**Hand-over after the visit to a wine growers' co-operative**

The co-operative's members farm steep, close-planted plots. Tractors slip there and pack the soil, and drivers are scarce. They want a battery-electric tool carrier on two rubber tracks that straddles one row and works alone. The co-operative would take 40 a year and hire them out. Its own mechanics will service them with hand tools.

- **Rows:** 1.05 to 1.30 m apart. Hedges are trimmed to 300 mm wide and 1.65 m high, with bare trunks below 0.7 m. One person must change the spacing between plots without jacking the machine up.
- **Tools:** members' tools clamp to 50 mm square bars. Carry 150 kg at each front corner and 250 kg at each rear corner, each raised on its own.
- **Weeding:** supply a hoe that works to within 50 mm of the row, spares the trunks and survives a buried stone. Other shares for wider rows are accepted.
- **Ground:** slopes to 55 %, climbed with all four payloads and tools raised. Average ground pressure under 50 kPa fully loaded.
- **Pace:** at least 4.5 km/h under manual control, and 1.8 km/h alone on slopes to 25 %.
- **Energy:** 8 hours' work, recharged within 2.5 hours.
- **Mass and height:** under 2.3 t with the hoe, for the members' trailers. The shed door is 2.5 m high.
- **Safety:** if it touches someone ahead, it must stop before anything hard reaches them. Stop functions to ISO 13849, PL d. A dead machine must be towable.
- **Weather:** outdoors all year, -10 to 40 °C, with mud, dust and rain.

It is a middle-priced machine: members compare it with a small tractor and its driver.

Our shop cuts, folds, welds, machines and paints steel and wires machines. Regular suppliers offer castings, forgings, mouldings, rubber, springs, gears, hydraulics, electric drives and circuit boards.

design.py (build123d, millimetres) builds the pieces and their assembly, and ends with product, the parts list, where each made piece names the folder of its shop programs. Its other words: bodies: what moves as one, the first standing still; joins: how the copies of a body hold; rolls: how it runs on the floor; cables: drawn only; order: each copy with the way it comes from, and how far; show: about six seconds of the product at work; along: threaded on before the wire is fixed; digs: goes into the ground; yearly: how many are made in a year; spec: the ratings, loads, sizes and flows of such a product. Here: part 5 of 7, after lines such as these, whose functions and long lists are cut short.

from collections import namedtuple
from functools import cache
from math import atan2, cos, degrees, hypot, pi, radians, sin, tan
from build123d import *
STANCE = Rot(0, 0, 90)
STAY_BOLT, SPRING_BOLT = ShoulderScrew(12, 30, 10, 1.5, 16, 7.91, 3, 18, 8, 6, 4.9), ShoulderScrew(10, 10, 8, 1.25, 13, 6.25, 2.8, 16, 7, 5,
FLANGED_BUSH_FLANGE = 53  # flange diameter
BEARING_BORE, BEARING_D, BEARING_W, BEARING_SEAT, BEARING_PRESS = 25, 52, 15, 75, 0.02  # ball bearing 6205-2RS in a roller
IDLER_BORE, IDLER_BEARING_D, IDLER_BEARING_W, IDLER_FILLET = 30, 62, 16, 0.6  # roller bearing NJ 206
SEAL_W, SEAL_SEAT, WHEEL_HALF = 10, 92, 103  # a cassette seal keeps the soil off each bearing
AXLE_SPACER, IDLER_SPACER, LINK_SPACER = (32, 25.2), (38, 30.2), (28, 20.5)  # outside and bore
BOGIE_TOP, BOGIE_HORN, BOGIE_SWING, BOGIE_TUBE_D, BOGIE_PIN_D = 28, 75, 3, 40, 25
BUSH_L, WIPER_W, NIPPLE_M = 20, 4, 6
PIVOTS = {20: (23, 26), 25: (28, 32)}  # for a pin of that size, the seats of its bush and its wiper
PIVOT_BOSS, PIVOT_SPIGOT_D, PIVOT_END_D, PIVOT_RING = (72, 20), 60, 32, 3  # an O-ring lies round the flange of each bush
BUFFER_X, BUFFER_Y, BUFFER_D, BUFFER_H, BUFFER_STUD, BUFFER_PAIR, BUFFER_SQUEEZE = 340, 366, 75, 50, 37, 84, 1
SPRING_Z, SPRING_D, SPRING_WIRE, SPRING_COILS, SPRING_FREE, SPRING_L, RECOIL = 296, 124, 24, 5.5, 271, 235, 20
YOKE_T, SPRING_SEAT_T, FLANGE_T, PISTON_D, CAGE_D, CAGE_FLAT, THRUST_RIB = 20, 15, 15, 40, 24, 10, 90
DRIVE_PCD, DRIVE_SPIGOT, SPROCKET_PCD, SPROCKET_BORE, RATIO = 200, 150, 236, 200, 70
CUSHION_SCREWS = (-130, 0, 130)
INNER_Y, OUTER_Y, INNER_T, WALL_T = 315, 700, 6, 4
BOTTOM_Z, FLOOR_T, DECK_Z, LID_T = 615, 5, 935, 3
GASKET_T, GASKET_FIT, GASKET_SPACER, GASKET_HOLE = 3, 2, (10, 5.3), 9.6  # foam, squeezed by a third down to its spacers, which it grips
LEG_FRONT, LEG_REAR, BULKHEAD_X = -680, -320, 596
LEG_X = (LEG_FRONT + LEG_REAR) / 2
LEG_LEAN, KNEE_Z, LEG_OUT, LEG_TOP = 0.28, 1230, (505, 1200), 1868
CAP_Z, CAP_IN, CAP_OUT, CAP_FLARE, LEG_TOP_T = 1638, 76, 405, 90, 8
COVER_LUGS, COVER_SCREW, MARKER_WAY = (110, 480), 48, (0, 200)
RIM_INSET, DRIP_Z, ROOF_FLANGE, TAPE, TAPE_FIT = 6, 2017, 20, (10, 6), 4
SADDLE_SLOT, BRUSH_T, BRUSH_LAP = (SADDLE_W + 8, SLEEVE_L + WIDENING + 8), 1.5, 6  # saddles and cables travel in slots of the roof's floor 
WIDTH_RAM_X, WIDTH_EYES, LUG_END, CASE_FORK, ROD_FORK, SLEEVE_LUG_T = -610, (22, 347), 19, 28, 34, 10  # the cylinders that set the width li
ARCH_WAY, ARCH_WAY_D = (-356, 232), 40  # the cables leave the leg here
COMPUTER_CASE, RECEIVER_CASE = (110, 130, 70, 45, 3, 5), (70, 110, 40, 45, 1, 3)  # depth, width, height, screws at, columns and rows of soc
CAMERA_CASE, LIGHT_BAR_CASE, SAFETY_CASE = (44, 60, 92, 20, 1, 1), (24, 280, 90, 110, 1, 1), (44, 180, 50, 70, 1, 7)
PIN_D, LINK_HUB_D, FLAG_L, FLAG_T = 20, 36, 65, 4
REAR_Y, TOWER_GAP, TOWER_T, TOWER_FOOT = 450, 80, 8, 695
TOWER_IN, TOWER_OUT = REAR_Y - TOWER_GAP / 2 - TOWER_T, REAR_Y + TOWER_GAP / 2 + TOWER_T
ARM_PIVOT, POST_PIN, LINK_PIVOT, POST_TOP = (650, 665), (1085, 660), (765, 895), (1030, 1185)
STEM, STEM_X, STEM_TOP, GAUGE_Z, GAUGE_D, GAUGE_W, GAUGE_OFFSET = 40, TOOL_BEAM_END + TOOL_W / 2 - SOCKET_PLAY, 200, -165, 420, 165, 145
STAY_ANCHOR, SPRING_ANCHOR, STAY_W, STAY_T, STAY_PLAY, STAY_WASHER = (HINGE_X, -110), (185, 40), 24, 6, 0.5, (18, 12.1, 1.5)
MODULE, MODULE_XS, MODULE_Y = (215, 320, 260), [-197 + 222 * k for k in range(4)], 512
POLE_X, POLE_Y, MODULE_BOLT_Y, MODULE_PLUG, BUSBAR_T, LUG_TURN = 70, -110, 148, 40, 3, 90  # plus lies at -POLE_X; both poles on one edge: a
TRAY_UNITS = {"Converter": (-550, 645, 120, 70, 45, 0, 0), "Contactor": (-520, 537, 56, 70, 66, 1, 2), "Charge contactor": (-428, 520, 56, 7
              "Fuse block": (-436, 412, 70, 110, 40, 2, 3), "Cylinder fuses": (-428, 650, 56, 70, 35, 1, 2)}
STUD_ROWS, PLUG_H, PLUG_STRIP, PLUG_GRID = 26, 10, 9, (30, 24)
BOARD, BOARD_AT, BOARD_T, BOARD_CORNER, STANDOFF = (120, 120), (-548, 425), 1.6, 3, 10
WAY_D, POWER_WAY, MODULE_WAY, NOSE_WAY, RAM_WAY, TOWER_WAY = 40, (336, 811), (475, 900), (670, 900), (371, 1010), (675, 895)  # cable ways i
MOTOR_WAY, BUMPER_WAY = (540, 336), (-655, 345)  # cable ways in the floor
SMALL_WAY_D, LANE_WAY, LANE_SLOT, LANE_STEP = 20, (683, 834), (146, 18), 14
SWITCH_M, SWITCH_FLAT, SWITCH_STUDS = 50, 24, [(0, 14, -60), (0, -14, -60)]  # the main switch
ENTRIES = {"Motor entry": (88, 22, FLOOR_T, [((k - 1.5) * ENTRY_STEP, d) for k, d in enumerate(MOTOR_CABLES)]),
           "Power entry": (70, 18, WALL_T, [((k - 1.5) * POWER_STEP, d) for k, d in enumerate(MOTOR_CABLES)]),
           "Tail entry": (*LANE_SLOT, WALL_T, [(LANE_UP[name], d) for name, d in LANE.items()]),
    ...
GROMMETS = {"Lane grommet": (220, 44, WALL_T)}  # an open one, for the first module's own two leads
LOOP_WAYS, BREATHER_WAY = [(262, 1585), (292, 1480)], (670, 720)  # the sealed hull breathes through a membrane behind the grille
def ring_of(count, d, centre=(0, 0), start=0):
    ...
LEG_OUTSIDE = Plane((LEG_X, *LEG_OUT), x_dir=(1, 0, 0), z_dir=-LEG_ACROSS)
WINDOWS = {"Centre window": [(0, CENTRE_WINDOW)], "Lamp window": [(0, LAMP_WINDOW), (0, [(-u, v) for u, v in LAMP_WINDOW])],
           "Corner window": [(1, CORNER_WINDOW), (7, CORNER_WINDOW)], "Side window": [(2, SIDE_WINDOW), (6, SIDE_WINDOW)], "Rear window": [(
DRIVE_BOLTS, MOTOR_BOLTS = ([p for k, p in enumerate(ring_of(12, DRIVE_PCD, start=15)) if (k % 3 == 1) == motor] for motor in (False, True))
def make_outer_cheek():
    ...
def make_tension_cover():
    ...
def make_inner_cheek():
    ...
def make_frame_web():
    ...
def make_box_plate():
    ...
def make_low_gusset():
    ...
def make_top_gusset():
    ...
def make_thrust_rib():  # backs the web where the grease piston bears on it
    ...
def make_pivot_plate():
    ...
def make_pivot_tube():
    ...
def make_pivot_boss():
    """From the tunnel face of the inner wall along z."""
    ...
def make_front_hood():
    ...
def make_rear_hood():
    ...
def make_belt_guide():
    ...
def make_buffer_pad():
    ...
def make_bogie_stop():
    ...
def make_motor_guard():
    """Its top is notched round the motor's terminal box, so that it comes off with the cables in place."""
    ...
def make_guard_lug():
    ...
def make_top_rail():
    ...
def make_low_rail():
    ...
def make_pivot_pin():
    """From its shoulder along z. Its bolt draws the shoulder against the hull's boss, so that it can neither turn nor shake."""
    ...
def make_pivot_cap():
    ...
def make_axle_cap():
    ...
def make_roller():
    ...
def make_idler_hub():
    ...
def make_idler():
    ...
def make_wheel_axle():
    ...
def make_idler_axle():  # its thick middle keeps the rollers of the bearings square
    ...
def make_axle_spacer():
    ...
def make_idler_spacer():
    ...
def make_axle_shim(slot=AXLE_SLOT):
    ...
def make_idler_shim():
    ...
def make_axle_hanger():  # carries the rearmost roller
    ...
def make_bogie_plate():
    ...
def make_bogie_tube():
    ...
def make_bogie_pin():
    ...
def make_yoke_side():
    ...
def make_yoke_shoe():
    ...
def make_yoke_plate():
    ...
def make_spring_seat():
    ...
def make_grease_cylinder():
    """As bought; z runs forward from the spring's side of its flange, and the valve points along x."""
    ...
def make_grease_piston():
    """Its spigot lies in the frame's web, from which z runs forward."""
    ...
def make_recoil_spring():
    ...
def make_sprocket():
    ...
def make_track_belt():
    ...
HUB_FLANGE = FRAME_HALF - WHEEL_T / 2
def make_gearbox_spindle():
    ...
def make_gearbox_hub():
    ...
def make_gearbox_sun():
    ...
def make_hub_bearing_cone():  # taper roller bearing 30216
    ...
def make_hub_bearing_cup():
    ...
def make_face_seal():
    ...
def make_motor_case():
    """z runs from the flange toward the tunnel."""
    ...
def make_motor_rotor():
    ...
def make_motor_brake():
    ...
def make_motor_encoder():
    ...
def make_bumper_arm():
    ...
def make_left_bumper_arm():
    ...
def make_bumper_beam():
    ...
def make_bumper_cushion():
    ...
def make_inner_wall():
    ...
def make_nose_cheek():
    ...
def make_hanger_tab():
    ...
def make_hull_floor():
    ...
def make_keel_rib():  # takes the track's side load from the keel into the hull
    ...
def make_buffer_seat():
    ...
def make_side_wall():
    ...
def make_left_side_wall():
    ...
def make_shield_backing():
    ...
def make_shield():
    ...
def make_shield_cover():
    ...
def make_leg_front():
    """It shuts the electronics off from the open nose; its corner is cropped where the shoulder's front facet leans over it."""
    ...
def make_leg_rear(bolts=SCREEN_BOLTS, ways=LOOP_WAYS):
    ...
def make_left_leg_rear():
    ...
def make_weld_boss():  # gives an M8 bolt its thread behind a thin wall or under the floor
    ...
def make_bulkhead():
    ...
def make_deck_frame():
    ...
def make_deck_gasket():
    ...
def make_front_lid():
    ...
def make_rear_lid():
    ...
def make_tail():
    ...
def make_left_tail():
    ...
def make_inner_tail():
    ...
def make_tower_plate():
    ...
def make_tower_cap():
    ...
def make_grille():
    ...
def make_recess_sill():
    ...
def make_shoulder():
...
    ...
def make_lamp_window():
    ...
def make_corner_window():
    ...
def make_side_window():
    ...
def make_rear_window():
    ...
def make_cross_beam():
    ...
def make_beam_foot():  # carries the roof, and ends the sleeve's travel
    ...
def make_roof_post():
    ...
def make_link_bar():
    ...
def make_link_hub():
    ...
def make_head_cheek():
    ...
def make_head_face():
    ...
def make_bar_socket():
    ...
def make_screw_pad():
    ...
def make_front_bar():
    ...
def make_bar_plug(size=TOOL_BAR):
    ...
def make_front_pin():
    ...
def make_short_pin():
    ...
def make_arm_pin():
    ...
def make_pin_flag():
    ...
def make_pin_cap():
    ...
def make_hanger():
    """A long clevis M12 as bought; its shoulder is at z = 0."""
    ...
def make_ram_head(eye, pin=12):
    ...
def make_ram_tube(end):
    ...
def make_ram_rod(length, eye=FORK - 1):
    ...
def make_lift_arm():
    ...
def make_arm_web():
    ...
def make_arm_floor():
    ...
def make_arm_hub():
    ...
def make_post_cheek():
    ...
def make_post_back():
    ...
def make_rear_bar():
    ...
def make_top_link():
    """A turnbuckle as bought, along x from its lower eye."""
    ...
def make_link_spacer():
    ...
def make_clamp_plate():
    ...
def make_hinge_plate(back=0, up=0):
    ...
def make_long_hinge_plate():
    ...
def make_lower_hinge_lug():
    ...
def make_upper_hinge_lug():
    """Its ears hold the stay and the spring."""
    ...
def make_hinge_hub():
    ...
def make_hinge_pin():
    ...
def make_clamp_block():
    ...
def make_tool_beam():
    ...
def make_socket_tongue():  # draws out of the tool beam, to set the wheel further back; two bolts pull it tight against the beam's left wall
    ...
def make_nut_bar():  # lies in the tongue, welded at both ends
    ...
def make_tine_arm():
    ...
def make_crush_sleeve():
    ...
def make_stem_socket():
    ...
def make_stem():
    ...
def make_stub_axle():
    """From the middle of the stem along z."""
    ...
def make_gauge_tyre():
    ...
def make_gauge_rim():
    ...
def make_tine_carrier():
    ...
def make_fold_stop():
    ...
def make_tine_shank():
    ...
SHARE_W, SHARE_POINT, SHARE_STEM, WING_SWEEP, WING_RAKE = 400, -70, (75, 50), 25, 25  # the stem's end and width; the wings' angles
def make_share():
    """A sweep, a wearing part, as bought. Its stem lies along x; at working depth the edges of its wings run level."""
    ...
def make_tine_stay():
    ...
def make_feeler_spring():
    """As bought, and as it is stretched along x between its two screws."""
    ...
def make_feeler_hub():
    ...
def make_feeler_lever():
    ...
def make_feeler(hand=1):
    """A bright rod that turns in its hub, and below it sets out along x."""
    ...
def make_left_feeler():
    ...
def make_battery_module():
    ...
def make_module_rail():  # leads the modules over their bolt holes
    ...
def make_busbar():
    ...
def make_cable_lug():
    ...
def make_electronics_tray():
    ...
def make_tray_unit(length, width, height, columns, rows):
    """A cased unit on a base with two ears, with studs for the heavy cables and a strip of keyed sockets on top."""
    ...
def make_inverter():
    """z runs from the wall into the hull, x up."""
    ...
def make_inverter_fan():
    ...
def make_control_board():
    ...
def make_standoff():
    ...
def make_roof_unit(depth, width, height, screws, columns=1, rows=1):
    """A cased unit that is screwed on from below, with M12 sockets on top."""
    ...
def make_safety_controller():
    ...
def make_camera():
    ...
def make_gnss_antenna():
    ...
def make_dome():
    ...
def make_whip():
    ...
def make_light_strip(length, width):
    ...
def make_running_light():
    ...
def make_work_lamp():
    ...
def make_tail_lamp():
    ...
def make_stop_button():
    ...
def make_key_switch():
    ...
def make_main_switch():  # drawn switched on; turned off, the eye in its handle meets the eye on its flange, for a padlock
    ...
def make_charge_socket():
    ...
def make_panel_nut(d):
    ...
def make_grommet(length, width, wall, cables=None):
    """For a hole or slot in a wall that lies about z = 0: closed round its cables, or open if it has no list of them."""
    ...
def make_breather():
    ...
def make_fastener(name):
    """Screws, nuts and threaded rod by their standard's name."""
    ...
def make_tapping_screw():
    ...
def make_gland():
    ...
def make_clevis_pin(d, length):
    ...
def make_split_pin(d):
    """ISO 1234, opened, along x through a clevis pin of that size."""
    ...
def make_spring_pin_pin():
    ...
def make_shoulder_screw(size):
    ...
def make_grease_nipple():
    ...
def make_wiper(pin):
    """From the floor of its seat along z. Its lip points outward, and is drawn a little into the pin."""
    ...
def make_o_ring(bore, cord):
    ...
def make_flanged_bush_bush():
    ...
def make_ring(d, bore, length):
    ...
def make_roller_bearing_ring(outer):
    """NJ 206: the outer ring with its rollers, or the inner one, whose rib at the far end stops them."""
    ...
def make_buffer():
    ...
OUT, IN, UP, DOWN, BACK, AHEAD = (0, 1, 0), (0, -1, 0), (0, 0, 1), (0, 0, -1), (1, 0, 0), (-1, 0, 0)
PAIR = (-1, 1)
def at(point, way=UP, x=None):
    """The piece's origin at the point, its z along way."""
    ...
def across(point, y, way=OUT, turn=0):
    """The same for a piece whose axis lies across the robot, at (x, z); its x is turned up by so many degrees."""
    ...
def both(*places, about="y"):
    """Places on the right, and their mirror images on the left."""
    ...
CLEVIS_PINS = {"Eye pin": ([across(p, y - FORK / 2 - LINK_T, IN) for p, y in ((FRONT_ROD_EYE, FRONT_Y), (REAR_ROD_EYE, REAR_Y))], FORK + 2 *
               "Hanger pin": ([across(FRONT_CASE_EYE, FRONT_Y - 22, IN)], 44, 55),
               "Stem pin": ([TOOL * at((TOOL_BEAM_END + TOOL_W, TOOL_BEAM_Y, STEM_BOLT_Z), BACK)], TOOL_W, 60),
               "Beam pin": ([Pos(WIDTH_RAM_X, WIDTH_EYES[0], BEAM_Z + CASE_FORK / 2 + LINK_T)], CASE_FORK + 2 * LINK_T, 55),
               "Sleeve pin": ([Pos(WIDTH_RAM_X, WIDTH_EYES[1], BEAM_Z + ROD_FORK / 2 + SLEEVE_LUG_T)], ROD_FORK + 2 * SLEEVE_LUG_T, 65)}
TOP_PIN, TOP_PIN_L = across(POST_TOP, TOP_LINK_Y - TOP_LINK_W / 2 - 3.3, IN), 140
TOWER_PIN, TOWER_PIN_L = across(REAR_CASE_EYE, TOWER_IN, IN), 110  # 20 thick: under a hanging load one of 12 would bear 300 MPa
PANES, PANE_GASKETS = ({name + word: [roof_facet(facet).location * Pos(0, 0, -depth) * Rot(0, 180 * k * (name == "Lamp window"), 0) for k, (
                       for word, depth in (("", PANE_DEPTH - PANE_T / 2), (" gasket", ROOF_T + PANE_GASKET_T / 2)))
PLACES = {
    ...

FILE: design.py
    "Tail entry": both(at((BULKHEAD_X + WALL_T / 2, *LANE_WAY), BACK, UP)),
    "Lane entry": both(at((LEG_REAR - WALL_T / 2, *LANE_WAY), BACK, UP)),
    "Tower entry": both(across(TOWER_WAY, TOWER_OUT - TOWER_T / 2)),
    "Blind grommet": both(across(LINK_PIVOT, TOWER_OUT - TOWER_T / 2)),  # shuts the spare pin hole in the outer tower plate
    "Ram entry": both(at((LEG_FRONT + WALL_T / 2, *RAM_WAY), BACK)),
    "Nose entry": both(at((LEG_FRONT + WALL_T / 2, *NOSE_WAY), BACK)),
    "Loop entry": [at((LEG_REAR - WALL_T / 2, *way), BACK) for way in LOOP_WAYS],
    "Bumper entry": both(Pos(*BUMPER_WAY, BOTTOM_Z + FLOOR_T / 2)),
    "Marker entry": both(LEG_OUTSIDE.location * Pos(*MARKER_WAY, WALL_T / 2)),
    "Lane grommet": both(at((LEG_REAR - WALL_T / 2, *MODULE_WAY), BACK)),
    "Arch entry": both(at((*ARCH_WAY, LEG_TOP + LEG_TOP_T / 2), UP, OUT)),
    "Breather": both(at((LEG_FRONT + WALL_T / 2, *BREATHER_WAY), AHEAD)),
}
HANDED = ("Side wall", "Shoulder", "Tail", "Leg rear", "Cap", "Rear cap")  # a left and a right piece

SCREWS = {
    "Guide screw": "ISO4762 M6x35", "Rail bolt": "ISO7380 M10x25", "Idler bolt": "ISO4017 M10x35", "Axle bolt": "ISO4017 M12x25", "Guard screw": "ISO7380 M8x16",
    "Bogie bolt": "ISO4017 M12x25", "Motor bolt": "ISO4762 M12x40", "Sprocket bolt": "ISO4017 M12x40", "Drive bolt": "ISO4762 M12x30",
    "Cushion screw": "ISO4017 M8x16", "Bumper bolt": "ISO7380 M8x16", "Shield bolt": "ISO7380 M10x25", "Pivot bolt": "ISO4017 M12x25", "Lid screw": "ISO7380 M5x10",
    "Hatch screw": "ISO7380 M5x10", "Panel screw": "ISO7380 M5x10", "Cover screw": "ISO7380 M5x8", "Saddle bolt": "ISO4017 M12x30", "Guard bolt": "ISO7380 M8x20",
    "Screen bolt": "ISO7380 M8x16", "Pane screw": "ISO7380 M4x12", "Pane nut": "ISO10511 M4", "Foot bolt": "ISO7380 M8x40", "Post screw": "ISO7380 M6x12",
    "Unit screw": "ISO7380 M5x10", "Antenna nut": "ISO4035 M16", "Flag screw": "ISO7380 M6x10", "Cap bolt": "ISO4017 M8x16", "Hanger nut": "ISO10511 M12",
    "Clamp screw": "ISO4017 M16x50", "Beam bolt": "ISO4017 M12x25", "Carrier bolt": "ISO4017 M12x90", "Carrier nut": "ISO10511 M12", "Shank bolt": "ISO4017 M16x60",
    "Shank nut": "ISO10511 M16", "Shear bolt": "ISO4017 M8x50", "Shear nut": "ISO10511 M8", "Share screw": "ISO10642 M10x25",
    "Wheel bolt": "ISO4017 M8x16", "Module bolt": "ISO4762 M8x20", "Pole bolt": "ISO4017 M8x16", "Tray screw": "ISO7380 M5x12", "Ear screw": "ISO7380 M5x10",
    "Board screw": "ISO7380 M3x6", "Lamp screw": "ISO7380 M4x10", "Tension screw": "ISO7380 M6x10", "Socket screw": "ISO4017 M12x30",
    "Blanking bolt": "ISO4017 M8x12", "Socket jam nut": "ISO4035 M12", "Clamp jam nut": "ISO4035 M16", "Inverter screw": "ISO7380 M4x8", "Leg bolt": "ISO4017 M8x12",
    "Stay nut": "ISO10511 M10", "Shield screw": "ISO7380 M4x8", "Head screw": "ISO7380 M6x8", "Light screw": "ISO7380 M4x8",
}


def copies(name, piece=None):
    piece = piece or make_fastener(SCREWS[name])
    return [STANCE * place * piece for place in PLACES[name]]


if __name__ == "__main__":
    assembly = Compound(children=[
        *copies("Inner cheek", make_inner_cheek()),  # Inner cheek
        *copies("Outer cheek", make_outer_cheek()),  # Outer cheek
        *copies("Frame web", make_frame_web()),  # Frame web
        *copies("Box plate", make_box_plate()),  # Box plate
        *copies("Low gusset", make_low_gusset()),  # Low gusset
        *copies("Top gusset", make_top_gusset()),  # Top gusset
        *copies("Pivot plate", make_pivot_plate()),  # Pivot plate
        *copies("Thrust rib", make_thrust_rib()),  # Thrust rib
        *copies("Pivot tube", make_pivot_tube()),  # Pivot tube
        *copies("Pivot bush", make_flanged_bush_bush()),  # Pivot bush
        *copies("Pivot seal", make_o_ring(FLANGED_BUSH_FLANGE, PIVOT_RING)),  # Pivot seal
        *copies("Front hood", make_front_hood()),  # Front hood
        *copies("Rear hood", make_rear_hood()),  # Rear hood
        *copies("Belt guide", make_belt_guide()),  # Belt guide
        *copies("Guide washer", make_ring(12, 6.4, 1.6)),  # Guide washer
        *copies("Guide screw"),  # Guide screw
        *copies("Buffer pad", make_buffer_pad()),  # Buffer pad
        *copies("Buffer", make_buffer()),  # Buffer
        *copies("Bogie stop", make_bogie_stop()),  # Bogie stop
        *copies("Motor guard", make_motor_guard()),  # Motor guard
        *copies("Guard lug", make_guard_lug()),  # Guard lug
        *copies("Guard screw"),  # Guard screw
        *copies("Top rail", make_top_rail()),  # Top rail
        *copies("Low rail", make_low_rail()),  # Low rail
        *copies("Rail bolt"),  # Rail bolt
        *copies("Tension cover", make_tension_cover()),  # Tension cover
        *copies("Tension screw"),  # Tension screw
        *copies("Roller", make_roller()),  # Roller
        *copies("Idler hub", make_idler_hub()),  # Idler hub
        *copies("Idler", make_idler()),  # Idler
        *copies("Idler bolt"),  # Idler bolt
        *copies("Wheel axle", make_wheel_axle()),  # Wheel axle
        *copies("Idler axle", make_idler_axle()),  # Idler axle
        *copies("Bearing outer ring", make_ring(BEARING_D, 33.8, BEARING_W)),  # Bearing outer ring
        *copies("Bearing inner ring", make_ring(33.6, BEARING_BORE, BEARING_W)),  # Bearing inner ring
        *copies("Idler bearing outer ring", make_roller_bearing_ring(True)),  # Idler bearing outer ring
        *copies("Idler bearing inner ring", make_roller_bearing_ring(False)),  # Idler bearing inner ring
        *copies("Wheel seal", make_ring(BEARING_D, AXLE_SPACER[0], SEAL_W)),  # Wheel seal
        *copies("Idler seal", make_ring(IDLER_BEARING_D, IDLER_SPACER[0], SEAL_W)),  # Idler seal
        *copies("Axle spacer", make_axle_spacer()),  # Axle spacer
        *copies("Idler spacer", make_idler_spacer()),  # Idler spacer
        *copies("Axle shim", make_axle_shim()),  # Axle shim
        *copies("Idler shim", make_idler_shim()),  # Idler shim
        *copies("Axle cap", make_axle_cap()),  # Axle cap
        *copies("Axle bolt"),  # Axle bolt
        *copies("Axle hanger", make_axle_hanger()),  # Axle hanger
        *copies("Bogie plate", make_bogie_plate()),  # Bogie plate
        *copies("Bogie tube", make_bogie_tube()),  # Bogie tube
        *copies("Bogie bush", make_ring(PIVOTS[BOGIE_PIN_D][0], BOGIE_PIN_D, BUSH_L)),  # Bogie bush
        *copies("Bogie wiper", make_wiper(BOGIE_PIN_D)),  # Bogie wiper
        *copies("Bogie nipple", make_grease_nipple()),  # Bogie nipple
        *copies("Bogie pin", make_bogie_pin()),  # Bogie pin
        *copies("Bogie cap", make_axle_cap()),  # Bogie cap
        *copies("Bogie bolt"),  # Bogie bolt
        *copies("Yoke side", make_yoke_side()),  # Yoke side
        *copies("Yoke shoe", make_yoke_shoe()),  # Yoke shoe
        *copies("Yoke plate", make_yoke_plate()),  # Yoke plate
        *copies("Spring seat", make_spring_seat()),  # Spring seat
        *copies("Recoil spring", make_recoil_spring()),  # Recoil spring
        *copies("Grease cylinder", make_grease_cylinder()),  # Grease cylinder
        *copies("Grease piston", make_grease_piston()),  # Grease piston
        *copies("Tension nut", make_fastener(f"ISO4035 M{CAGE_D}")),  # Tension nut
        *copies("Gearbox spindle", make_gearbox_spindle()),  # Gearbox spindle
        *copies("Gearbox hub", make_gearbox_hub()),  # Gearbox hub
        *copies("Gearbox sun", make_gearbox_sun()),  # Gearbox sun
        *copies("Hub bearing cone", make_hub_bearing_cone()),  # Hub bearing cone
        *copies("Hub bearing cup", make_hub_bearing_cup()),  # Hub bearing cup
        *copies("Face seal", make_face_seal()),  # Face seal
        *copies("Sprocket", make_sprocket()),  # Sprocket
        *copies("Sprocket bolt"),  # Sprocket bolt
        *copies("Motor case", make_motor_case()),  # Motor case
        *copies("Motor rotor", make_motor_rotor()),  # Motor rotor
        *copies("Motor brake", make_motor_brake()),  # Motor brake
        *copies("Motor encoder", make_motor_encoder()),  # Motor encoder
        *copies("Drive bolt"),  # Drive bolt
        *copies("Motor bolt"),  # Motor bolt
        *copies("Track belt", make_track_belt()),  # Track belt
        *copies("Right bumper arm", make_bumper_arm()),  # Right bumper arm
        *copies("Left bumper arm", make_left_bumper_arm()),  # Left bumper arm
        *copies("Bumper beam", make_bumper_beam()),  # Bumper beam
        *copies("Bumper cushion", make_bumper_cushion()),  # Bumper cushion
        *copies("Cushion screw"),  # Cushion screw
        *copies("Bumper bolt"),  # Bumper bolt
        *copies("Hull floor", make_hull_floor()),  # Hull floor
        *copies("Inner wall", make_inner_wall()),  # Inner wall
        *copies("Keel rib", make_keel_rib()),  # Keel rib
        *copies("Buffer seat", make_buffer_seat()),  # Buffer seat
        *copies("Floor boss", make_weld_boss()),  # Floor boss
        STANCE * make_left_side_wall(),  # Left side wall-1
        STANCE * make_side_wall(),  # Right side wall-1
        STANCE * make_left_shoulder(),  # Left shoulder-1
        STANCE * make_shoulder(),  # Right shoulder-1
        STANCE * make_left_tail(),  # Left tail-1
        STANCE * make_tail(),  # Right tail-1
        *copies("Nose cheek", make_nose_cheek()),  # Nose cheek
        *copies("Hanger tab", make_hanger_tab()),  # Hanger tab
        *copies("Leg front", make_leg_front()),  # Leg front
        STANCE * make_left_leg_rear(),  # Left leg rear-1
        STANCE * make_leg_rear(),  # Right leg rear-1
        *copies("Weld boss", make_weld_boss()),  # Weld boss
        *copies("Bulkhead", make_bulkhead()),  # Bulkhead
        *copies("Grille", make_grille()),  # Grille
        *copies("Recess sill", make_recess_sill()),  # Recess sill
        *copies("Deck frame", make_deck_frame()),  # Deck frame
        *copies("Deck gasket", make_deck_gasket()),  # Deck gasket
        *copies("Hatch gasket", make_hatch_gasket()),  # Hatch gasket
        *copies("Panel gasket", make_panel_gasket()),  # Panel gasket
        *copies("Gasket spacer", make_ring(*GASKET_SPACER, GASKET_FIT)),  # Gasket spacer
        *copies("Inner tail", make_inner_tail()),  # Inner tail
        *copies("Tower plate", make_tower_plate()),  # Tower plate
        *copies("Tower cap", make_tower_cap()),  # Tower cap
        *copies("Shield backing", make_shield_backing()),  # Shield backing
        *copies("Shield", make_shield()),  # Shield
        *copies("Shield bolt"),  # Shield bolt
        *copies("Shield cover", make_shield_cover()),  # Shield cover
        *copies("Shield screw"),  # Shield screw
        *copies("Pivot boss", make_pivot_boss()),  # Pivot boss
        *copies("Pivot pin", make_pivot_pin()),  # Pivot pin
        *copies("Pivot cap", make_pivot_cap()),  # Pivot cap
        *copies("Pivot bolt"),  # Pivot bolt
        *copies("Front lid", make_front_lid()),  # Front lid
        *copies("Rear lid", make_rear_lid()),  # Rear lid
        *copies("Lid screw"),  # Lid screw
        *copies("Hatch", make_hatch()),  # Hatch
        *copies("Hatch screw"),  # Hatch screw
        *copies("Leg inner", make_leg_inner()),  # Leg inner
        *copies("Leg outer", make_leg_outer()),  # Leg outer
        *copies("Saddle rib", make_saddle_rib()),  # Saddle rib
        *copies("Leg panel", make_leg_panel()),  # Leg panel
        *copies("Panel screw"),  # Panel screw
        *copies("Leg cover", make_leg_cover()),  # Leg cover
        *copies("Cover lug", make_cover_lug()),  # Cover lug
        *copies("Cover screw"),  # Cover screw
        *copies("Marker strip", make_light_strip(530, 16)),  # Marker strip
        *copies("Blanking bolt"),  # Blanking bolt
        STANCE * Pos(LEG_X, 0, 0) * make_cap(),  # Right cap-1
        STANCE * Pos(LEG_X, 0, 0) * make_rear_cap(),  # Right rear cap-1
        STANCE * Pos(LEG_X, 0, 0) * make_left_cap(),  # Left cap-1
        STANCE * Pos(LEG_X, 0, 0) * make_left_rear_cap(),  # Left rear cap-1
        *copies("Cap screw", make_tapping_screw()),  # Cap screw
        *copies("Leg bolt"),  # Leg bolt
        *copies("Cap side", make_cap_side()),  # Cap side
        *copies("Leg top", make_leg_top()),  # Leg top
        *copies("Saddle", make_saddle()),  # Saddle
        *copies("Sleeve base", make_sleeve_base()),  # Sleeve base
        *copies("Sleeve side", make_sleeve_side()),  # Sleeve side
        *copies("Saddle cap", make_saddle_cap()),  # Saddle cap
        *copies("Wear pad", make_wear_pad()),  # Wear pad
        *copies("Sleeve wiper", make_sleeve_wiper()),  # Sleeve wiper
        *copies("Sleeve nipple", make_grease_nipple()),  # Sleeve nipple
        *copies("Sleeve lug", make_sleeve_lug()),  # Sleeve lug
        *copies("Saddle bolt"),  # Saddle bolt
        *copies("Width ram head", make_ram_head(CASE_FORK - 1)),  # Width ram head
        *copies("Width ram tube", make_ram_tube(300)),  # Width ram tube
        *copies("Width ram rod", make_ram_rod(225, ROD_FORK - 1)),  # Width ram rod
        *copies("Beam pin", make_clevis_pin(12, CLEVIS_PINS["Beam pin"][2])),  # Beam pin
        *copies("Sleeve pin", make_clevis_pin(12, CLEVIS_PINS["Sleeve pin"][2])),  # Sleeve pin
        *copies("Guard post", make_guard_post()),  # Guard post
        *copies("Guard brace", make_guard_brace()),  # Guard brace
        *copies("Upper guard rail", make_upper_guard_rail()),  # Upper guard rail
        *copies("Lower guard rail", make_lower_guard_rail()),  # Lower guard rail
        *copies("Guard plate", make_guard_plate()),  # Guard plate
        *copies("Guard foot", make_guard_foot()),  # Guard foot
        *copies("Guard bolt"),  # Guard bolt
        *copies("Leg screen", make_leg_screen()),  # Leg screen
        *copies("Screen bolt"),  # Screen bolt
        *copies("Roof tray", make_roof_tray()),  # Roof tray
        *copies("Roof lid", make_roof_lid()),  # Roof lid
        *copies("Roof flange", make_roof_flange()),  # Roof flange
        *copies("Roof tape", make_roof_tape()),  # Roof tape
        *copies("Saddle brush", make_saddle_brush()),  # Saddle brush
        *copies("Cable brush", make_cable_brush()),  # Cable brush
        STANCE * make_left_tray_end(),  # Left tray end-1
        STANCE * make_tray_end(),  # Right tray end-1
        STANCE * make_left_lid_end(),  # Left lid end-1
        STANCE * make_lid_end(),  # Right lid end-1
        *copies("Centre window", make_centre_window()),  # Centre window
        *copies("Lamp window", make_lamp_window()),  # Lamp window
        *copies("Corner window", make_corner_window()),  # Corner window
        *copies("Side window", make_side_window()),  # Side window
        *copies("Rear window", make_rear_window()),  # Rear window
        *copies("Centre window gasket", make_pane_gasket("Centre window")),  # Centre window gasket
        *copies("Lamp window gasket", make_pane_gasket("Lamp window")),  # Lamp window gasket
        *copies("Corner window gasket", make_pane_gasket("Corner window")),  # Corner window gasket
        *copies("Side window gasket", make_pane_gasket("Side window")),  # Side window gasket
        *copies("Rear window gasket", make_pane_gasket("Rear window")),  # Rear window gasket
        *copies("Pane screw"),  # Pane screw
        *copies("Pane nut"),  # Pane nut
        *copies("Trim screw", make_tapping_screw()),  # Trim screw
        *copies("Spare gland", make_gland()),  # Spare gland
        *copies("Gland nut", make_panel_nut(16)),  # Gland nut
        *copies("Cross beam", make_cross_beam()),  # Cross beam
        *copies("Beam lug", make_beam_lug()),  # Beam lug
        *copies("Beam foot", make_beam_foot()),  # Beam foot
        *copies("Foot bolt"),  # Foot bolt
        *copies("Roof post", make_roof_post()),  # Roof post
        *copies("Post screw"),  # Post screw
        *copies("Camera", make_camera()),  # Camera
        *copies("Computer", make_roof_unit(*COMPUTER_CASE)),  # Computer
        *copies("Receiver", make_roof_unit(*RECEIVER_CASE)),  # Receiver
        *copies("Safety controller", make_safety_controller()),  # Safety controller
        *copies("Light bar", make_roof_unit(*LIGHT_BAR_CASE)),  # Light bar
        *copies("Unit screw"),  # Unit screw
        *copies("Satellite antenna", make_gnss_antenna()),  # Satellite antenna
        *copies("Dome antenna", make_dome()),  # Dome antenna
        *copies("Whip aerial", make_whip()),  # Whip aerial
        *copies("Antenna nut"),  # Antenna nut
        *copies("Link bar", make_link_bar()),  # Link bar
        *copies("Link hub", make_link_hub()),  # Link hub
        *copies("Link bush", make_ring(PIVOTS[PIN_D][0], PIN_D, BUSH_L)),  # Link bush
        *copies("Link wiper", make_wiper(PIN_D)),  # Link wiper
        *copies("Link nipple", make_grease_nipple()),  # Link nipple
        *copies("Head cheek", make_head_cheek()),  # Head cheek
        *copies("Head face", make_head_face()),  # Head face
        *copies("Head screw"),  # Head screw
        *copies("Bar socket", make_bar_socket()),  # Bar socket
        *copies("Front bar", make_front_bar()),  # Front bar
        *copies("Bar plug", make_bar_plug()),  # Bar plug
        *copies("Screw pad", make_screw_pad()),  # Screw pad
        *copies("Socket screw"),  # Socket screw
        *copies("Socket jam nut"),  # Socket jam nut
        *copies("Front pin", make_front_pin()),  # Front pin
        *copies("Arm pin", make_arm_pin()),  # Arm pin
        *copies("Short pin", make_short_pin()),  # Short pin
        *copies("Pin flag", make_pin_flag()),  # Pin flag
        *copies("Flag screw"),  # Flag screw
        *copies("Pin cap", make_pin_cap()),  # Pin cap
        *copies("Cap bolt"),  # Cap bolt
        *copies("Hanger", make_hanger()),  # Hanger
        *copies("Hanger nut"),  # Hanger nut
        *copies("Hanger pin", make_clevis_pin(12, CLEVIS_PINS["Hanger pin"][2])),  # Hanger pin
        *copies("Front ram head", make_ram_head(26)),  # Front ram head
        *copies("Front ram tube", make_ram_tube(460)),  # Front ram tube
        *copies("Front ram rod", make_ram_rod(395)),  # Front ram rod
        *copies("Eye pin", make_clevis_pin(12, CLEVIS_PINS["Eye pin"][2])),  # Eye pin
        *copies("Pin washer", make_ring(24, 13, 2.5)),  # Pin washer
        *copies("Split pin", make_split_pin(12)),  # Split pin
        *copies("Lift arm", make_lift_arm()),  # Lift arm
        *copies("Arm web", make_arm_web()),  # Arm web
        *copies("Arm floor", make_arm_floor()),  # Arm floor
        *copies("Arm hub", make_arm_hub()),  # Arm hub
        *copies("Arm bush", make_ring(PIVOTS[PIN_D][0], PIN_D, BUSH_L)),  # Arm bush
        *copies("Arm wiper", make_wiper(PIN_D)),  # Arm wiper
        *copies("Arm nipple", make_grease_nipple()),  # Arm nipple
        *copies("Post cheek", make_post_cheek()),  # Post cheek
        *copies("Post back", make_post_back()),  # Post back
        *copies("Rear bar", make_rear_bar()),  # Rear bar
        *copies("Top link", make_top_link()),  # Top link
        *copies("Link spacer", make_link_spacer()),  # Link spacer
        *copies("Top pin", make_clevis_pin(20, TOP_PIN_L)),  # Top pin
        *copies("Top washer", make_ring(37, 21, 3)),  # Top washer
        *copies("Top split pin", make_split_pin(20)),  # Top split pin
        *copies("Tower pin", make_clevis_pin(20, TOWER_PIN_L)),  # Tower pin
        *copies("Tower washer", make_ring(37, 21, 3)),  # Tower washer
        *copies("Tower split pin", make_split_pin(20)),  # Tower split pin
        *copies("Rear ram head", make_ram_head(TOWER_GAP - 1, 20)),  # Rear ram head
        *copies("Rear ram tube", make_ram_tube(360)),  # Rear ram tube
        *copies("Rear ram rod", make_ram_rod(285)),  # Rear ram rod
        *copies("Clamp plate", make_clamp_plate()),  # Clamp plate
        *copies("Hinge plate", make_hinge_plate()),  # Hinge plate
        *copies("Long hinge plate", make_long_hinge_plate()),  # Long hinge plate
        *copies("Lower hinge lug", make_lower_hinge_lug()),  # Lower hinge lug
        *copies("Upper hinge lug", make_upper_hinge_lug()),  # Upper hinge lug
        *copies("Hinge pin", make_hinge_pin()),  # Hinge pin
        *copies("Hinge hub", make_hinge_hub()),  # Hinge hub
        *copies("Hinge bush", make_ring(PIVOTS[BOGIE_PIN_D][0], BOGIE_PIN_D, BUSH_L)),  # Hinge bush
        *copies("Hinge wiper", make_wiper(BOGIE_PIN_D)),  # Hinge wiper
        *copies("Hinge nipple", make_grease_nipple()),  # Hinge nipple
        *copies("Clamp block", make_clamp_block()),  # Clamp block
        *copies("Tine block", make_clamp_block()),  # Tine block
        *copies("Clamp screw"),  # Clamp screw
        *copies("Clamp jam nut"),  # Clamp jam nut
        *copies("Tool beam", make_tool_beam()),  # Tool beam
        *copies("Tine arm", make_tine_arm()),  # Tine arm
        *copies("Crush sleeve", make_crush_sleeve()),  # Crush sleeve
        *copies("Tine carrier", make_tine_carrier()),  # Tine carrier
        *copies("Fold stop", make_fold_stop()),  # Fold stop
        *copies("Tine shank", make_tine_shank()),  # Tine shank
        *copies("Share", make_share()),  # Share
        *copies("Share screw"),  # Share screw
        *copies("Tine stay", make_tine_stay()),  # Tine stay
        *copies("Stay washer", make_ring(*STAY_WASHER)),  # Stay washer
        *copies("Stay bolt", make_shoulder_screw(STAY_BOLT)),  # Stay bolt
        *copies("Stay nut"),  # Stay nut
        *copies("Spring bolt", make_shoulder_screw(SPRING_BOLT)),  # Spring bolt
        *copies("Carrier bolt"),  # Carrier bolt
        *copies("Carrier nut"),  # Carrier nut
        *copies("Shank bolt"),  # Shank bolt
        *copies("Shank nut"),  # Shank nut
        *copies("Shear bolt"),  # Shear bolt
        *copies("Shear nut"),  # Shear nut
        *copies("Feeler", make_feeler()),  # Feeler
        *copies("Left feeler", make_left_feeler()),  # Left feeler
        *copies("Feeler hub", make_feeler_hub()),  # Feeler hub
        *copies("Feeler bush", make_ring(PIVOTS[PIN_D][0], PIN_D + 0.1, BUSH_L)),  # Feeler bush
        *copies("Feeler wiper", make_wiper(PIN_D)),  # Feeler wiper
        *copies("Feeler nipple", make_grease_nipple()),  # Feeler nipple
        *copies("Feeler lever", make_feeler_lever()),  # Feeler lever
        *copies("Lever pin", make_spring_pin_pin()),  # Lever pin
        *copies("Feeler spring", make_feeler_spring()),  # Feeler spring
        *copies("Socket tongue", make_socket_tongue()),  # Socket tongue
        *copies("Nut bar", make_nut_bar()),  # Nut bar
        *copies("Beam bolt"),  # Beam bolt
        *copies("Stem socket", make_stem_socket()),  # Stem socket
        *copies("Stem", make_stem()),  # Stem
        *copies("Stem plug", make_bar_plug(STEM)),  # Stem plug
        *copies("Stem pin", make_clevis_pin(12, CLEVIS_PINS["Stem pin"][2])),  # Stem pin
        *copies("Stub axle", make_stub_axle()),  # Stub axle
        *copies("Gauge rim", make_gauge_rim()),  # Gauge rim
        *copies("Gauge tyre", make_gauge_tyre()),  # Gauge tyre
        *copies("Wheel cap", make_pin_cap()),  # Wheel cap
        *copies("Wheel bolt"),  # Wheel bolt
        *copies("Battery module", make_battery_module()),  # Battery module
        *copies("Module rail", make_module_rail()),  # Module rail
        *copies("Module bolt"),  # Module bolt
        *copies("Busbar", make_busbar()),  # Busbar
        *copies("Cable lug", make_cable_lug()),  # Cable lug
        *copies("Pole bolt"),  # Pole bolt
        *copies("Electronics tray", make_electronics_tray()),  # Electronics tray
        *copies("Tray screw"),  # Tray screw
        *copies("Inverter", make_inverter()),  # Inverter
        *copies("Inverter fan", make_inverter_fan()),  # Inverter fan
        *copies("Inverter screw"),  # Inverter screw
        *copies("Converter", make_tray_unit(*TRAY_UNITS["Converter"][2:])),  # Converter
        *copies("Contactor", make_tray_unit(*TRAY_UNITS["Contactor"][2:])),  # Contactor
        *copies("Charge contactor", make_tray_unit(*TRAY_UNITS["Charge contactor"][2:])),  # Charge contactor
        *copies("Fuse block", make_tray_unit(*TRAY_UNITS["Fuse block"][2:])),  # Fuse block
        *copies("Cylinder fuses", make_tray_unit(*TRAY_UNITS["Cylinder fuses"][2:])),  # Cylinder fuses
        *copies("Ear screw"),  # Ear screw
        *copies("Standoff", make_standoff()),  # Standoff
        *copies("Control board", make_control_board()),  # Control board
        *copies("Board screw"),  # Board screw
        *copies("Stop button", make_stop_button()),  # Stop button
        *copies("Stop nut", make_panel_nut(22)),  # Stop nut
        *copies("Key switch", make_key_switch()),  # Key switch
        *copies("Key nut", make_panel_nut(22)),  # Key nut
        *copies("Main switch", make_main_switch()),  # Main switch
        *copies("Switch nut", make_panel_nut(SWITCH_M)),  # Switch nut
        *copies("Charge socket", make_charge_socket()),  # Charge socket
        *copies("Socket nut", make_panel_nut(40)),  # Socket nut
        *copies("Tail lamp", make_tail_lamp()),  # Tail lamp
        *copies("Work lamp", make_work_lamp()),  # Work lamp
        *copies("Lamp screw"),  # Lamp screw
        *copies("Running light", make_running_light()),  # Running light
        *copies("Light screw"),  # Light screw
        *copies("Motor entry", make_grommet(*ENTRIES["Motor entry"])),  # Motor entry
        *copies("Power entry", make_grommet(*ENTRIES["Power entry"])),  # Power entry
        *copies("Tail entry", make_grommet(*ENTRIES["Tail entry"])),  # Tail entry
        *copies("Lane entry", make_grommet(*ENTRIES["Lane entry"])),  # Lane entry
        *copies("Tower entry", make_grommet(*ENTRIES["Tower entry"])),  # Tower entry
        *copies("Blind grommet", make_grommet(PIN_D + 0.3, PIN_D + 0.3, TOWER_T, [])),  # Blind grommet
        *copies("Ram entry", make_grommet(*ENTRIES["Ram entry"])),  # Ram entry
        *copies("Nose entry", make_grommet(*ENTRIES["Nose entry"])),  # Nose entry
        *copies("Loop entry", make_grommet(*ENTRIES["Loop entry"])),  # Loop entry
        *copies("Bumper entry", make_grommet(*ENTRIES["Bumper entry"])),  # Bumper entry
        *copies("Marker entry", make_grommet(*ENTRIES["Marker entry"])),  # Marker entry
        *copies("Lane grommet", make_grommet(*GROMMETS["Lane grommet"])),  # Lane grommet
        *copies("Arch entry", make_grommet(*ENTRIES["Arch entry"])),  # Arch entry
        *copies("Breather", make_breather()),  # Breather
    ])


# ======== The product

CREAM, WHITE, SLATE, BROWN, DARK, BLACK, RED, RUST = (f"#{c} paint" for c in ("e8e0c6", "f2f2ee", "464d55", "4a3c36", "3f383b", "1c1d20", "cf2420", "5d4038"))

S235, S355, DC01, C45, ZINC = "mild steel S235", "structural steel S355", "steel DC01", "steel C45", "zinc steel"


def made(material, finish, *names):
    return {name: {"folder": name.lower().replace(" ", "_"), "material": material, "finish": finish} for name in names}


def bought(what, material, finish, grams, threads=()):
    return {"bought": what, "material": material, "finish": finish, "grams": grams, **({"threads": list(threads)} if threads else {})}


def thread(d, pitch, start, end, male=False):
    return {"male": male, "d": d, "pitch": pitch, "from": list(start), "to": list(end)}


def from_below(d, pitch, depth, y):
    return [thread(d, pitch, (0, s * y, 0), (0, s * y, depth)) for s in PAIR]


REDUCER = f"planetary wheel gearbox {RATIO}:1, 2500 N m, with taper roller bearings 30216, face seal and disconnect for towing, oil filled"
ADJUSTER = "grease cylinder for track tension, bore 40, stroke 50, 40 kN, with spring flange, tail M24 with a flat, nipple and relief valve"
TRACTION = "permanent-magnet traction motor 48 V 7.5 kW for an hour, 25 N m rated, 36 peak, 4400 rpm, IP67, with 32 N m spring brake 24 V, encoder and thermistor"
FRONT_ACTUATOR = "electric linear actuator 48 V 250 W, 6000 N, 25 mm/s, stroke 150, ball screw, load brake, end switches, driver with isolated CAN, IP66"
DRIVER = "traction inverter 48 V 350 A peak, with precharge input, quick stop, brake output and CAN, through-wall heat sink, flange gasket and 140 mm fan 24 V 12 W, IP68"
REAR_ACTUATOR = "electric linear actuator 48 V 400 W, 10000 N, 25 mm/s, stroke 150, ball screw, load brake, end switches, driver with isolated CAN, IP66, eyes 20 and 12"
WIDTH_ACTUATOR = "electric linear actuator 24 V 220 W, 16000 N, 5 mm/s, stroke 130, ball screw, load brake, end switches, CAN driver, IP66"
GAUGE_WHEEL = "pneumatic wheel 16 x 6.50-8, ribbed, ball bearings, bore 25, 280 kg"
STUD = [thread(16, 2, (0, 0, 0), (0, 0, -14), True)]
GREASED = {"Bogie": BOGIE_PIN_D, "Hinge": BOGIE_PIN_D, "Link": PIN_D, "Arm": PIN_D, "Feeler": PIN_D}  # the kinds of pivot, and their pins

PIECES = {
    **made(S355, SLATE, "Inner cheek", "Outer cheek", "Frame web", "Box plate", "Low gusset", "Top gusset", "Pivot plate", "Pivot tube", "Buffer pad", "Bogie stop", "Bogie plate", "Bogie tube", "Yoke side", "Yoke shoe", "Yoke plate", "Spring seat", "Idler hub",
           "Thrust rib", "Guard lug", "Axle hanger"),
    **made(S235, SLATE, "Front hood", "Rear hood", "Tension cover", "Motor guard", "Right bumper arm", "Left bumper arm", "Bumper beam"),
    **made(C45, "#6b6a60 paint", "Roller"),
    **made("wear steel 450 HB", "#6b6a60 paint", "Idler"),
    **made("wear steel 450 HB", BLACK, "Sprocket"),
    **made(C45, ZINC, "Wheel axle"),
    **made("alloy steel 42CrMo4", ZINC, "Idler axle"),  # from bar that is quenched and tempered
    **made("hardened shaft steel", "chrome", "Pivot pin"),
    **made("alloy steel 42CrMo4", "chrome", "Bogie pin", "Front pin", "Arm pin", "Short pin", "Hinge pin"),
    **made(S355, ZINC, "Top rail", "Low rail", "Pin cap", "Pivot cap", "Tine stay", "Axle cap", "Cross beam", "Beam foot", "Beam lug", "Feeler", "Left feeler", "Feeler lever"),
    **made("phosphor bronze", "bronze", "Wear pad"),
    **made("free-cutting steel 11SMnPb30", ZINC, "Axle spacer", "Idler spacer", "Link spacer", "Roof post"),
    **made("HDPE", "black plastic", "Belt guide"),
    **made("spring steel", BLACK, "Recoil spring"),
    **made(S235, CREAM, "Hull floor", "Left side wall", "Right side wall", "Left shoulder", "Right shoulder", "Left tail", "Right tail", "Bulkhead", "Recess sill", "Deck frame", "Inner tail", "Tower cap", "Rear lid", "Cover lug", "Module rail"),
    **made(S355, CREAM, "Inner wall", "Nose cheek", "Hanger tab", "Leg front", "Left leg rear", "Right leg rear", "Leg inner", "Leg outer", "Leg top", "Saddle", "Saddle cap", "Tower plate", "Shield backing", "Sleeve base", "Sleeve side", "Sleeve lug",
           "Keel rib", "Buffer seat", "Saddle rib", "Weld boss", "Pivot boss"),
    **made(DC01, CREAM, "Hatch", "Leg panel", "Right cap", "Left cap", "Right rear cap", "Left rear cap", "Cap side"),
    **made(DC01, WHITE, "Roof tray", "Roof lid", "Left tray end", "Right tray end", "Left lid end", "Right lid end", "Roof flange"),
    **made(DC01, DARK, "Leg cover"),
    **made(DC01, BROWN, "Shield cover"),
    **made(S355, DARK, "Front bar"),
    **made(S235, BLACK, "Grille", "Guard foot", "Leg screen"),
    **made(S235, DARK, "Guard post", "Guard brace", "Upper guard rail", "Lower guard rail", "Guard plate"),
    **made("stainless steel 304", "stainless steel", "Front lid", "Axle shim", "Idler shim"),
    **made("acrylic", "#101216 plastic", "Centre window", "Corner window", "Side window"),
    **made("acrylic", "#a3a7a8 plastic", "Lamp window"),
    **made("acrylic", "#7fe39a plastic", "Rear window"),
    **made(S355, BROWN, "Shield", "Link bar", "Link hub", "Head cheek", "Head face", "Bar socket", "Screw pad", "Pin flag"),
    **made(S355, "#2b292c paint", "Lift arm", "Arm web", "Arm floor", "Arm hub", "Post cheek", "Post back", "Rear bar", "Stem", "Stub axle"),
    **made(S355, RED, "Clamp plate", "Clamp block", "Tool beam", "Tine arm", "Crush sleeve", "Stem socket", "Socket tongue", "Nut bar", "Hinge hub"),
    **made(S355, RUST, "Hinge plate", "Long hinge plate", "Lower hinge lug", "Upper hinge lug", "Tine carrier", "Fold stop", "Tine shank", "Feeler hub"),
    **made("foam", "black rubber", "Deck gasket", "Hatch gasket", "Panel gasket", *PANE_GASKETS),  # closed-cell EPDM, self-adhesive
    **made("felt", "grey felt", "Sleeve wiper"),
    **made("copper", "tin", "Busbar"),
    **made("aluminium 6061-T6", "aluminium", "Electronics tray"),
    **made("FR4", "green", "Control board"),
    "Wheel cap": {"folder": "pin_cap", "material": S355, "finish": ZINC},
    "Bogie cap": {"folder": "axle_cap", "material": S355, "finish": ZINC},
    "Tine block": {"folder": "clamp_block", "material": S355, "finish": RUST},
    "Floor boss": {"folder": "weld_boss", "material": S355, "finish": CREAM},
    **{name: {"bought": size} for name, size in SCREWS.items()},
    "Bearing outer ring": {"bought": "BEARING 6205"},
    "Bearing inner ring": {"bought": "BEARING 6205"},
    "Idler bearing outer ring": bought("cylindrical roller bearing NJ 206, 30 x 62 x 16, 36.5 kN static, greased", "steel", "steel", 140),
    "Idler bearing inner ring": bought("cylindrical roller bearing NJ 206, 30 x 62 x 16, 36.5 kN static, greased", "steel", "steel", 65),
    "Wheel seal": bought("cassette mud seal 32 x 52 x 10, with its own running sleeve, NBR", "rubber NBR", "black rubber", 35),
    "Idler seal": bought("cassette mud seal 38 x 62 x 10, with its own running sleeve, NBR", "rubber NBR", "black rubber", 48),
    "Grease cylinder": bought(ADJUSTER, "steel", ZINC, 4800, [thread(CAGE_D, 3, (0, 0, SPRING_L + CAGE_D / 2 + 2), (0, 0, SPRING_L - 6), True)]),
    "Grease piston": bought(ADJUSTER, "steel", "chrome", 950),
    "Tension nut": bought("all-metal thin lock nut M24", "steel", ZINC, 63, [thread(CAGE_D, 3, (0, 0, 0), (0, 0, CAGE_D / 2))]),
    "Pivot bush": bought("flanged composite bush 40 x 44 x 26, flange 53", "mild steel strip with sintered bronze and PTFE lining", "tin-plated steel", 61.74),
    "Pivot seal": bought("O-ring 53 x 3, NBR 70", "rubber NBR", "black rubber", 1.5),
    **{f"{name} bush": bought(f"wrapped bush {pin} x {PIVOTS[pin][0]} x {BUSH_L}, steel-backed acetal lining with grease pockets", "steel", "tin-plated steel", round(0.75 * pin)) for name, pin in GREASED.items()},
    **{f"{name} wiper": bought(f"pivot pin wiper {pin} x {PIVOTS[pin][1]} x {WIPER_W}, NBR lip in a steel case", "rubber NBR", "black rubber", 3) for name, pin in GREASED.items()},
    **{f"{name} nipple": bought("grease nipple DIN 71412 A, M6", "steel", ZINC, 3.1, [thread(NIPPLE_M, 1, (0, 0, 0), (0, 0, -5.5), True)]) for name in (*GREASED, "Sleeve")},
    "Share": bought(f"sweep share {SHARE_W} x 6, hardened boron steel, two countersunk holes M10 at 40", "steel", RUST, 1400),
    **{name: bought(f"shoulder screw {size.d} x {size.length}, M{size.thread}, ISO 7379, 12.9", "alloy steel 12.9", "blackened steel", grams,
                    [thread(size.thread, size.pitch, (0, 0, -size.neck_l), (0, 0, -size.thread_l), True)]) for name, size, grams in (("Stay bolt", STAY_BOLT, 50), ("Spring bolt", SPRING_BOLT, 20.4))},
    "Stay washer": bought("stainless shim ring DIN 988, 12 x 18 x 1.5", "stainless steel 304", "stainless steel", 1.7),
    "Lever pin": bought("slotted spring pin ISO 8752 6 x 30, heavy duty, 26.04 kN", "spring steel", "blackened steel", 3.945),
    "Feeler spring": bought("extension spring with eyes, 25 across, wire 3.2, free length 150, 3 N/mm, 45 N initial tension, 400 N at most", "spring steel", ZINC, 160),
    "Buffer": bought("rubber buffer 75 x 50, 70 Shore A, 900 N/mm, one stud M12 x 37", "rubber NR", "black rubber", 380, [thread(12, 1.75, (0, 0, 0), (0, 0, -BUFFER_STUD), True)]),
    "Track belt": bought("rubber track belt 230 x 72 x 58 with steel cores and cords", "rubber", "#35363a rubber", 68000),
    "Gearbox spindle": bought(REDUCER, "ductile iron", SLATE, 13000, [thread(12, 1.75, (*p, 0), (*p, 26)) for p in DRIVE_BOLTS + MOTOR_BOLTS]),
    "Gearbox hub": bought(REDUCER, "ductile iron", "#55595e paint", 30000, [thread(12, 1.75, (*p, HUB_FLANGE), (*p, HUB_FLANGE - 20)) for p in ring_of(8, SPROCKET_PCD)]),
    "Gearbox sun": bought(REDUCER, "steel", "steel", 1400),
    "Hub bearing cone": bought(REDUCER, "steel", "steel", 1100),
    "Hub bearing cup": bought(REDUCER, "steel", "steel", 500),
    "Face seal": bought(REDUCER, "cast iron", "blackened steel", 400),
    "Motor case": bought(TRACTION, "aluminium", "#8d9094 paint", 14500),
    "Motor rotor": bought(TRACTION, "steel", "steel", 5200),
    "Motor brake": bought(TRACTION, "steel", ZINC, 3000),
    "Motor encoder": bought(TRACTION, "PA6", "black plastic", 30),
    "Bumper cushion": bought("foam safety bumper 400 x 106 x 115 with contact strip, on an aluminium rail", "foam", "#26282b rubber", 1500, [thread(8, 1.25, (0, y, 0), (-16, y, 0)) for y in CUSHION_SCREWS]),
    "Bar plug": bought("ribbed tube plug 50 x 50", "LDPE", "grey plastic", 14),
    "Stem plug": bought("ribbed tube plug 40 x 40", "LDPE", "black plastic", 10),
    "Hanger": bought("long clevis M12", "steel", ZINC, 400, [thread(12, 1.75, (0, 0, 26), (0, 0, 0), True)]),
    "Front ram head": bought(FRONT_ACTUATOR, "aluminium", BLACK, 3600),
    "Front ram tube": bought(FRONT_ACTUATOR, "aluminium", "aluminium", 1700),
    "Front ram rod": bought(FRONT_ACTUATOR, "stainless steel 304", "stainless steel", 1300),
    "Rear ram head": bought(REAR_ACTUATOR, "aluminium", BLACK, 4440),
    "Rear ram tube": bought(REAR_ACTUATOR, "aluminium", "aluminium", 1500),
    "Rear ram rod": bought(REAR_ACTUATOR, "stainless steel 304", "stainless steel", 1200),
    "Width ram head": bought(WIDTH_ACTUATOR, "aluminium", BLACK, 4700),
    "Width ram tube": bought(WIDTH_ACTUATOR, "aluminium", "aluminium", 1200),
    "Width ram rod": bought(WIDTH_ACTUATOR, "stainless steel 304", "stainless steel", 950),
    "Top link": bought("turnbuckle top link with lock nut, eyes 20, 390 between centres", "steel", ZINC, 1400),
    "Gauge rim": bought(GAUGE_WHEEL, "steel", "#77787a paint", 2600),
    "Gauge tyre": bought(GAUGE_WHEEL, "rubber", "black rubber", 3400),
    "Battery module": bought("LiFePO4 battery module 12.8 V 360 Ah with protection board, thermistor, 150 W heating mat, CAN and two handles", "aluminium", "#2f4a6b paint", 38000,
                             [thread(8, 1.25, (s * POLE_X, POLE_Y, MODULE[2] + PLUG_H), (s * POLE_X, POLE_Y, MODULE[2] + PLUG_H - 16)) for s in PAIR]),
    "Cable lug": bought("crimp cable lug 35 mm2, M8", "copper", "tin", 35),
    "Inverter": bought(DRIVER, "aluminium", "aluminium", 3600),
    "Inverter fan": bought(DRIVER, "PA6", "black plastic", 260),
    "Converter": bought("isolated DC-DC converter 48 V to 24 V 500 W with remote on and off", "aluminium", "aluminium", 720),
    **{name: bought("contactor 48 V 250 A with mirror contact, coil 24 V 6 W", "PA6", "black plastic", 480) for name in ("Contactor", "Charge contactor")},
    "Fuse block": bought("fuse block with negative bar, main fuse 250 A, charge fuse 225 A and branch fuses 20 A and 5 A", "PA6", "grey plastic", 400),
    "Cylinder fuses": bought("fuse box 58 V with a plus and a minus stud, 2 branch fuses 20 A and 2 two-pole outlets", "PA6", "grey plastic", 130),
    "Standoff": bought("hexagon standoff M3 x 10, male-female", "brass C360", "brass", 2, [thread(3, 0.5, (0, 0, 0), (0, 0, -5), True), thread(3, 0.5, (0, 0, STANDOFF), (0, 0, 3))]),
    "Stop button": bought("emergency stop button 22 mm, 40 mm head, twist release, 2 NC", "PA6", "red plastic", 56, [thread(22, 1.5, (0, 0, 0), (0, 0, -44), True)]),
    **{name: bought("panel nut M22 x 1.5", "PA6", "grey plastic", 4, [thread(22, 1.5, (0, 0, 0), (0, 0, 6))]) for name in ("Stop nut", "Key nut")},
    "Key switch": bought("panel key switch 22 mm, 2 positions, maintained, 1 NO, IP65", "PA6", "black plastic", 56, [thread(22, 1.5, (0, 0, 0), (0, 0, -44), True)]),
    "Main switch": bought("battery main switch 58 V 300 A, M50, with a handle that takes a padlock, IP67", "PA6", "red plastic", 380, [thread(SWITCH_M, 1.5, (0, 0, 0), (0, 0, SWITCH_STUDS[0][2] + PLUG_H), True)]),
    "Switch nut": bought("panel nut M50 x 1.5", "PA6", "black plastic", 12, [thread(SWITCH_M, 1.5, (0, 0, 0), (0, 0, 6))]),
    "Charge socket": bought("keyed charge socket 58 V 200 A with cap and 2 pilot contacts, M40, IP67", "PA6", "black plastic", 180, [thread(40, 1.5, (0, 0, 0), (0, 0, -40), True)]),
    "Socket nut": bought("panel nut M40 x 1.5", "PA6", "black plastic", 10, [thread(40, 1.5, (0, 0, 0), (0, 0, 6))]),
    "Tail lamp": bought("LED tail lamp 24 V 2 W, self-adhesive", "PC", "#9a9ca4 plastic", 60),
    "Work lamp": bought("LED work lamp 24 V 12 W", "aluminium", "#b9c0c8 plastic", 160),
    "Running light": bought("LED light strip 24 V 3 W with two ears, sealed", "PC", "#aab2ba plastic", 40),
    "Marker strip": bought("amber LED marker strip 24 V 5 W, self-adhesive", "PC", "#c8642a plastic", 90),
    **{name: {**bought(f"rubber membrane grommet {length} x {width}, {wall} mm panel, pierced for {len(cables)}", "rubber", "black rubber", round(length * width / 100)), "flexible": True}
       for name, (length, width, wall, cables) in ENTRIES.items()},
    **{name: {**bought(f"rubber edge grommet {length} x {width}, {wall} mm panel", "rubber", "black rubber", round((length + width) / 15)), "flexible": True} for name, (length, width, wall) in GROMMETS.items()},
    "Breather": {**bought("snap-in membrane vent for a 20 mm hole, IP67", "rubber", "black rubber", 4), "flexible": True},
    "Blind grommet": {**bought("rubber blind grommet for a 20 mm hole, 8 mm panel", "rubber", "black rubber", 5), "flexible": True},
    "Roof tape": bought(f"closed-cell EPDM foam tape {TAPE[0]} x {TAPE[1]}, self-adhesive", "foam", "black rubber", 35),
    **{name: {**bought(f"pair of strip brushes for a {width} mm slot, nylon bristles, self-adhesive", "PA6", "black plastic", grams), "flexible": True}
       for name, width, grams in (("Saddle brush", SADDLE_SLOT[0], 25), ("Cable brush", ARCH_WAY_D, 12))},
    "Gasket spacer": bought("spacer ring 5.3 x 10 x 2", "stainless steel 304", "stainless steel", 1),
    **{name: bought(f"{'hardened ' * (name in ('Beam pin', 'Sleeve pin'))}{'quenched and tempered 42CrMo4 ' * (name == 'Eye pin')}clevis pin ISO2341 B 12 x {length}, 3.2 mm cross hole, zinc-plated", "alloy steel 42CrMo4" if name == "Eye pin" else "steel", ZINC, round(0.89 * length + 9))
       for name, (*_, length) in CLEVIS_PINS.items()},
    "Top pin": bought(f"clevis pin ISO2341 B 20 x {TOP_PIN_L}, 5 mm cross hole, zinc-plated", "steel", ZINC, 370),
    "Tower pin": bought(f"clevis pin ISO2341 B 20 x {TOWER_PIN_L}, 5 mm cross hole, zinc-plated", "steel", ZINC, 295),
    "Split pin": bought("opened split pin ISO1234 3.2 x 20, in 12 mm pin, zinc-plated steel", "mild steel", ZINC, 1.4) | {"set": True},
    **{name: bought("opened split pin ISO1234 5 x 32, in 20 mm pin, zinc-plated steel", "mild steel", ZINC, 6) | {"set": True} for name in ("Top split pin", "Tower split pin")},
    "Pin washer": {"bought": "ISO7089 M12"},
    **{name: {"bought": "ISO7089 M20"} for name in ("Top washer", "Tower washer")},
    "Guide washer": {"bought": "ISO7089 M6"},
    **{name: {"bought": "TAPPING 4.8x9.5"} for name in ("Cap screw", "Trim screw")},
    "Spare gland": {"bought": "GLAND M16", "finish": "black plastic"},
    "Gland nut": bought("panel nut M16 x 1.5", "PA6", "black plastic", 2, [thread(16, 1.5, (0, 0, 0), (0, 0, 6))]),
    "Camera": bought("depth camera 24 V 4 W, Ethernet, IP67", "aluminium", BLACK, 320, from_below(5, 0.8, 10, CAMERA_CASE[3])),
    "Computer": bought("passively cooled navigation computer 24 V 40 W with inertial unit, CAN and Ethernet, IP67", "aluminium", "aluminium", 1400, from_below(5, 0.8, 10, COMPUTER_CASE[3])),
    "Receiver": bought("RTK receiver for two antennas, Ethernet, 24 V 6 W, IP67", "aluminium", "grey paint", 450, from_below(5, 0.8, 10, RECEIVER_CASE[3])),
    "Safety controller": bought("two-channel safety controller 24 V 5 W, PL d, with 8k2 inputs, delayed outputs, fused feeds and 868 MHz radio stop with reset and aerial socket, IP67", "aluminium", "yellow paint", 700,
                                from_below(5, 0.8, 10, SAFETY_CASE[3])),
    "Light bar": bought("LED light bar 24 V 15 W, IP67", "aluminium", "white plastic", 500, from_below(5, 0.8, 10, LIGHT_BAR_CASE[3])),
    "Satellite antenna": bought("GNSS antenna, stud M16", "ASA", "black plastic", 180, STUD),
    "Dome antenna": bought("dome antenna 4G and Wi-Fi, stud M16", "ASA", "#26282c plastic", 260, STUD),
    "Whip aerial": bought("whip aerial 868 MHz, stud M16", "PA6", "black plastic", 40, STUD),
}

SIDES, TINES = ("left", "right"), ("inner", "outer")


def on_floor(vector):
    """A point or a direction of the robot's frame, as the robot stands."""
    return [round(v, 4) + 0.0 for v in (STANCE * Pos(*vector)).position]


def every(*pieces):
    return [f"{piece}-{k + 1}" for piece in pieces for k in range(len(PLACES[piece]))]


def copies_on(side):
    """Gives a function that names the copies of a piece on that side: all of them, or those counted from 0."""
    def named(piece, *which):
        if piece == "Feeler":  # the inner and the outer one are of opposite hands
            return [f"{'Feeler' if k == side else 'Left feeler'}-{side + 1}" for k in which or (0, 1)]
        if piece in HANDED:
            return [f"{SIDES[side].title()} {piece.lower()}-1"]
        half = len(PLACES[piece]) // 2
        return [f"{piece}-{side * half + k + 1}" for k in which or range(half)]
    return named


GUARD = every("Guard plate", "Upper guard rail", "Lower guard rail", "Guard post", "Guard brace", "Guard foot")
TRAY_ENDS, LID_ENDS = ([f"{side.title()} {shell} end-1" for side in SIDES] for shell in ("tray", "lid"))
ROOF = TRAY_ENDS + LID_ENDS + every("Roof tray", "Roof lid", *WINDOWS, *PANE_GASKETS, "Pane screw", "Pane nut", "Cross beam", "Beam lug", "Beam foot", "Foot bolt", "Roof post", "Post screw", "Camera", "Computer", "Receiver", "Light bar",
             "Safety controller", "Unit screw", "Satellite antenna", "Dome antenna", "Whip aerial", "Antenna nut", "Beam pin", "Trim screw", "Spare gland", "Gland nut",
             "Roof flange", "Roof tape", "Saddle brush", "Cable brush")
ROOF += [copies_on(side)(piece, 4)[0] for side in (0, 1) for piece in ("Pin washer", "Split pin")]
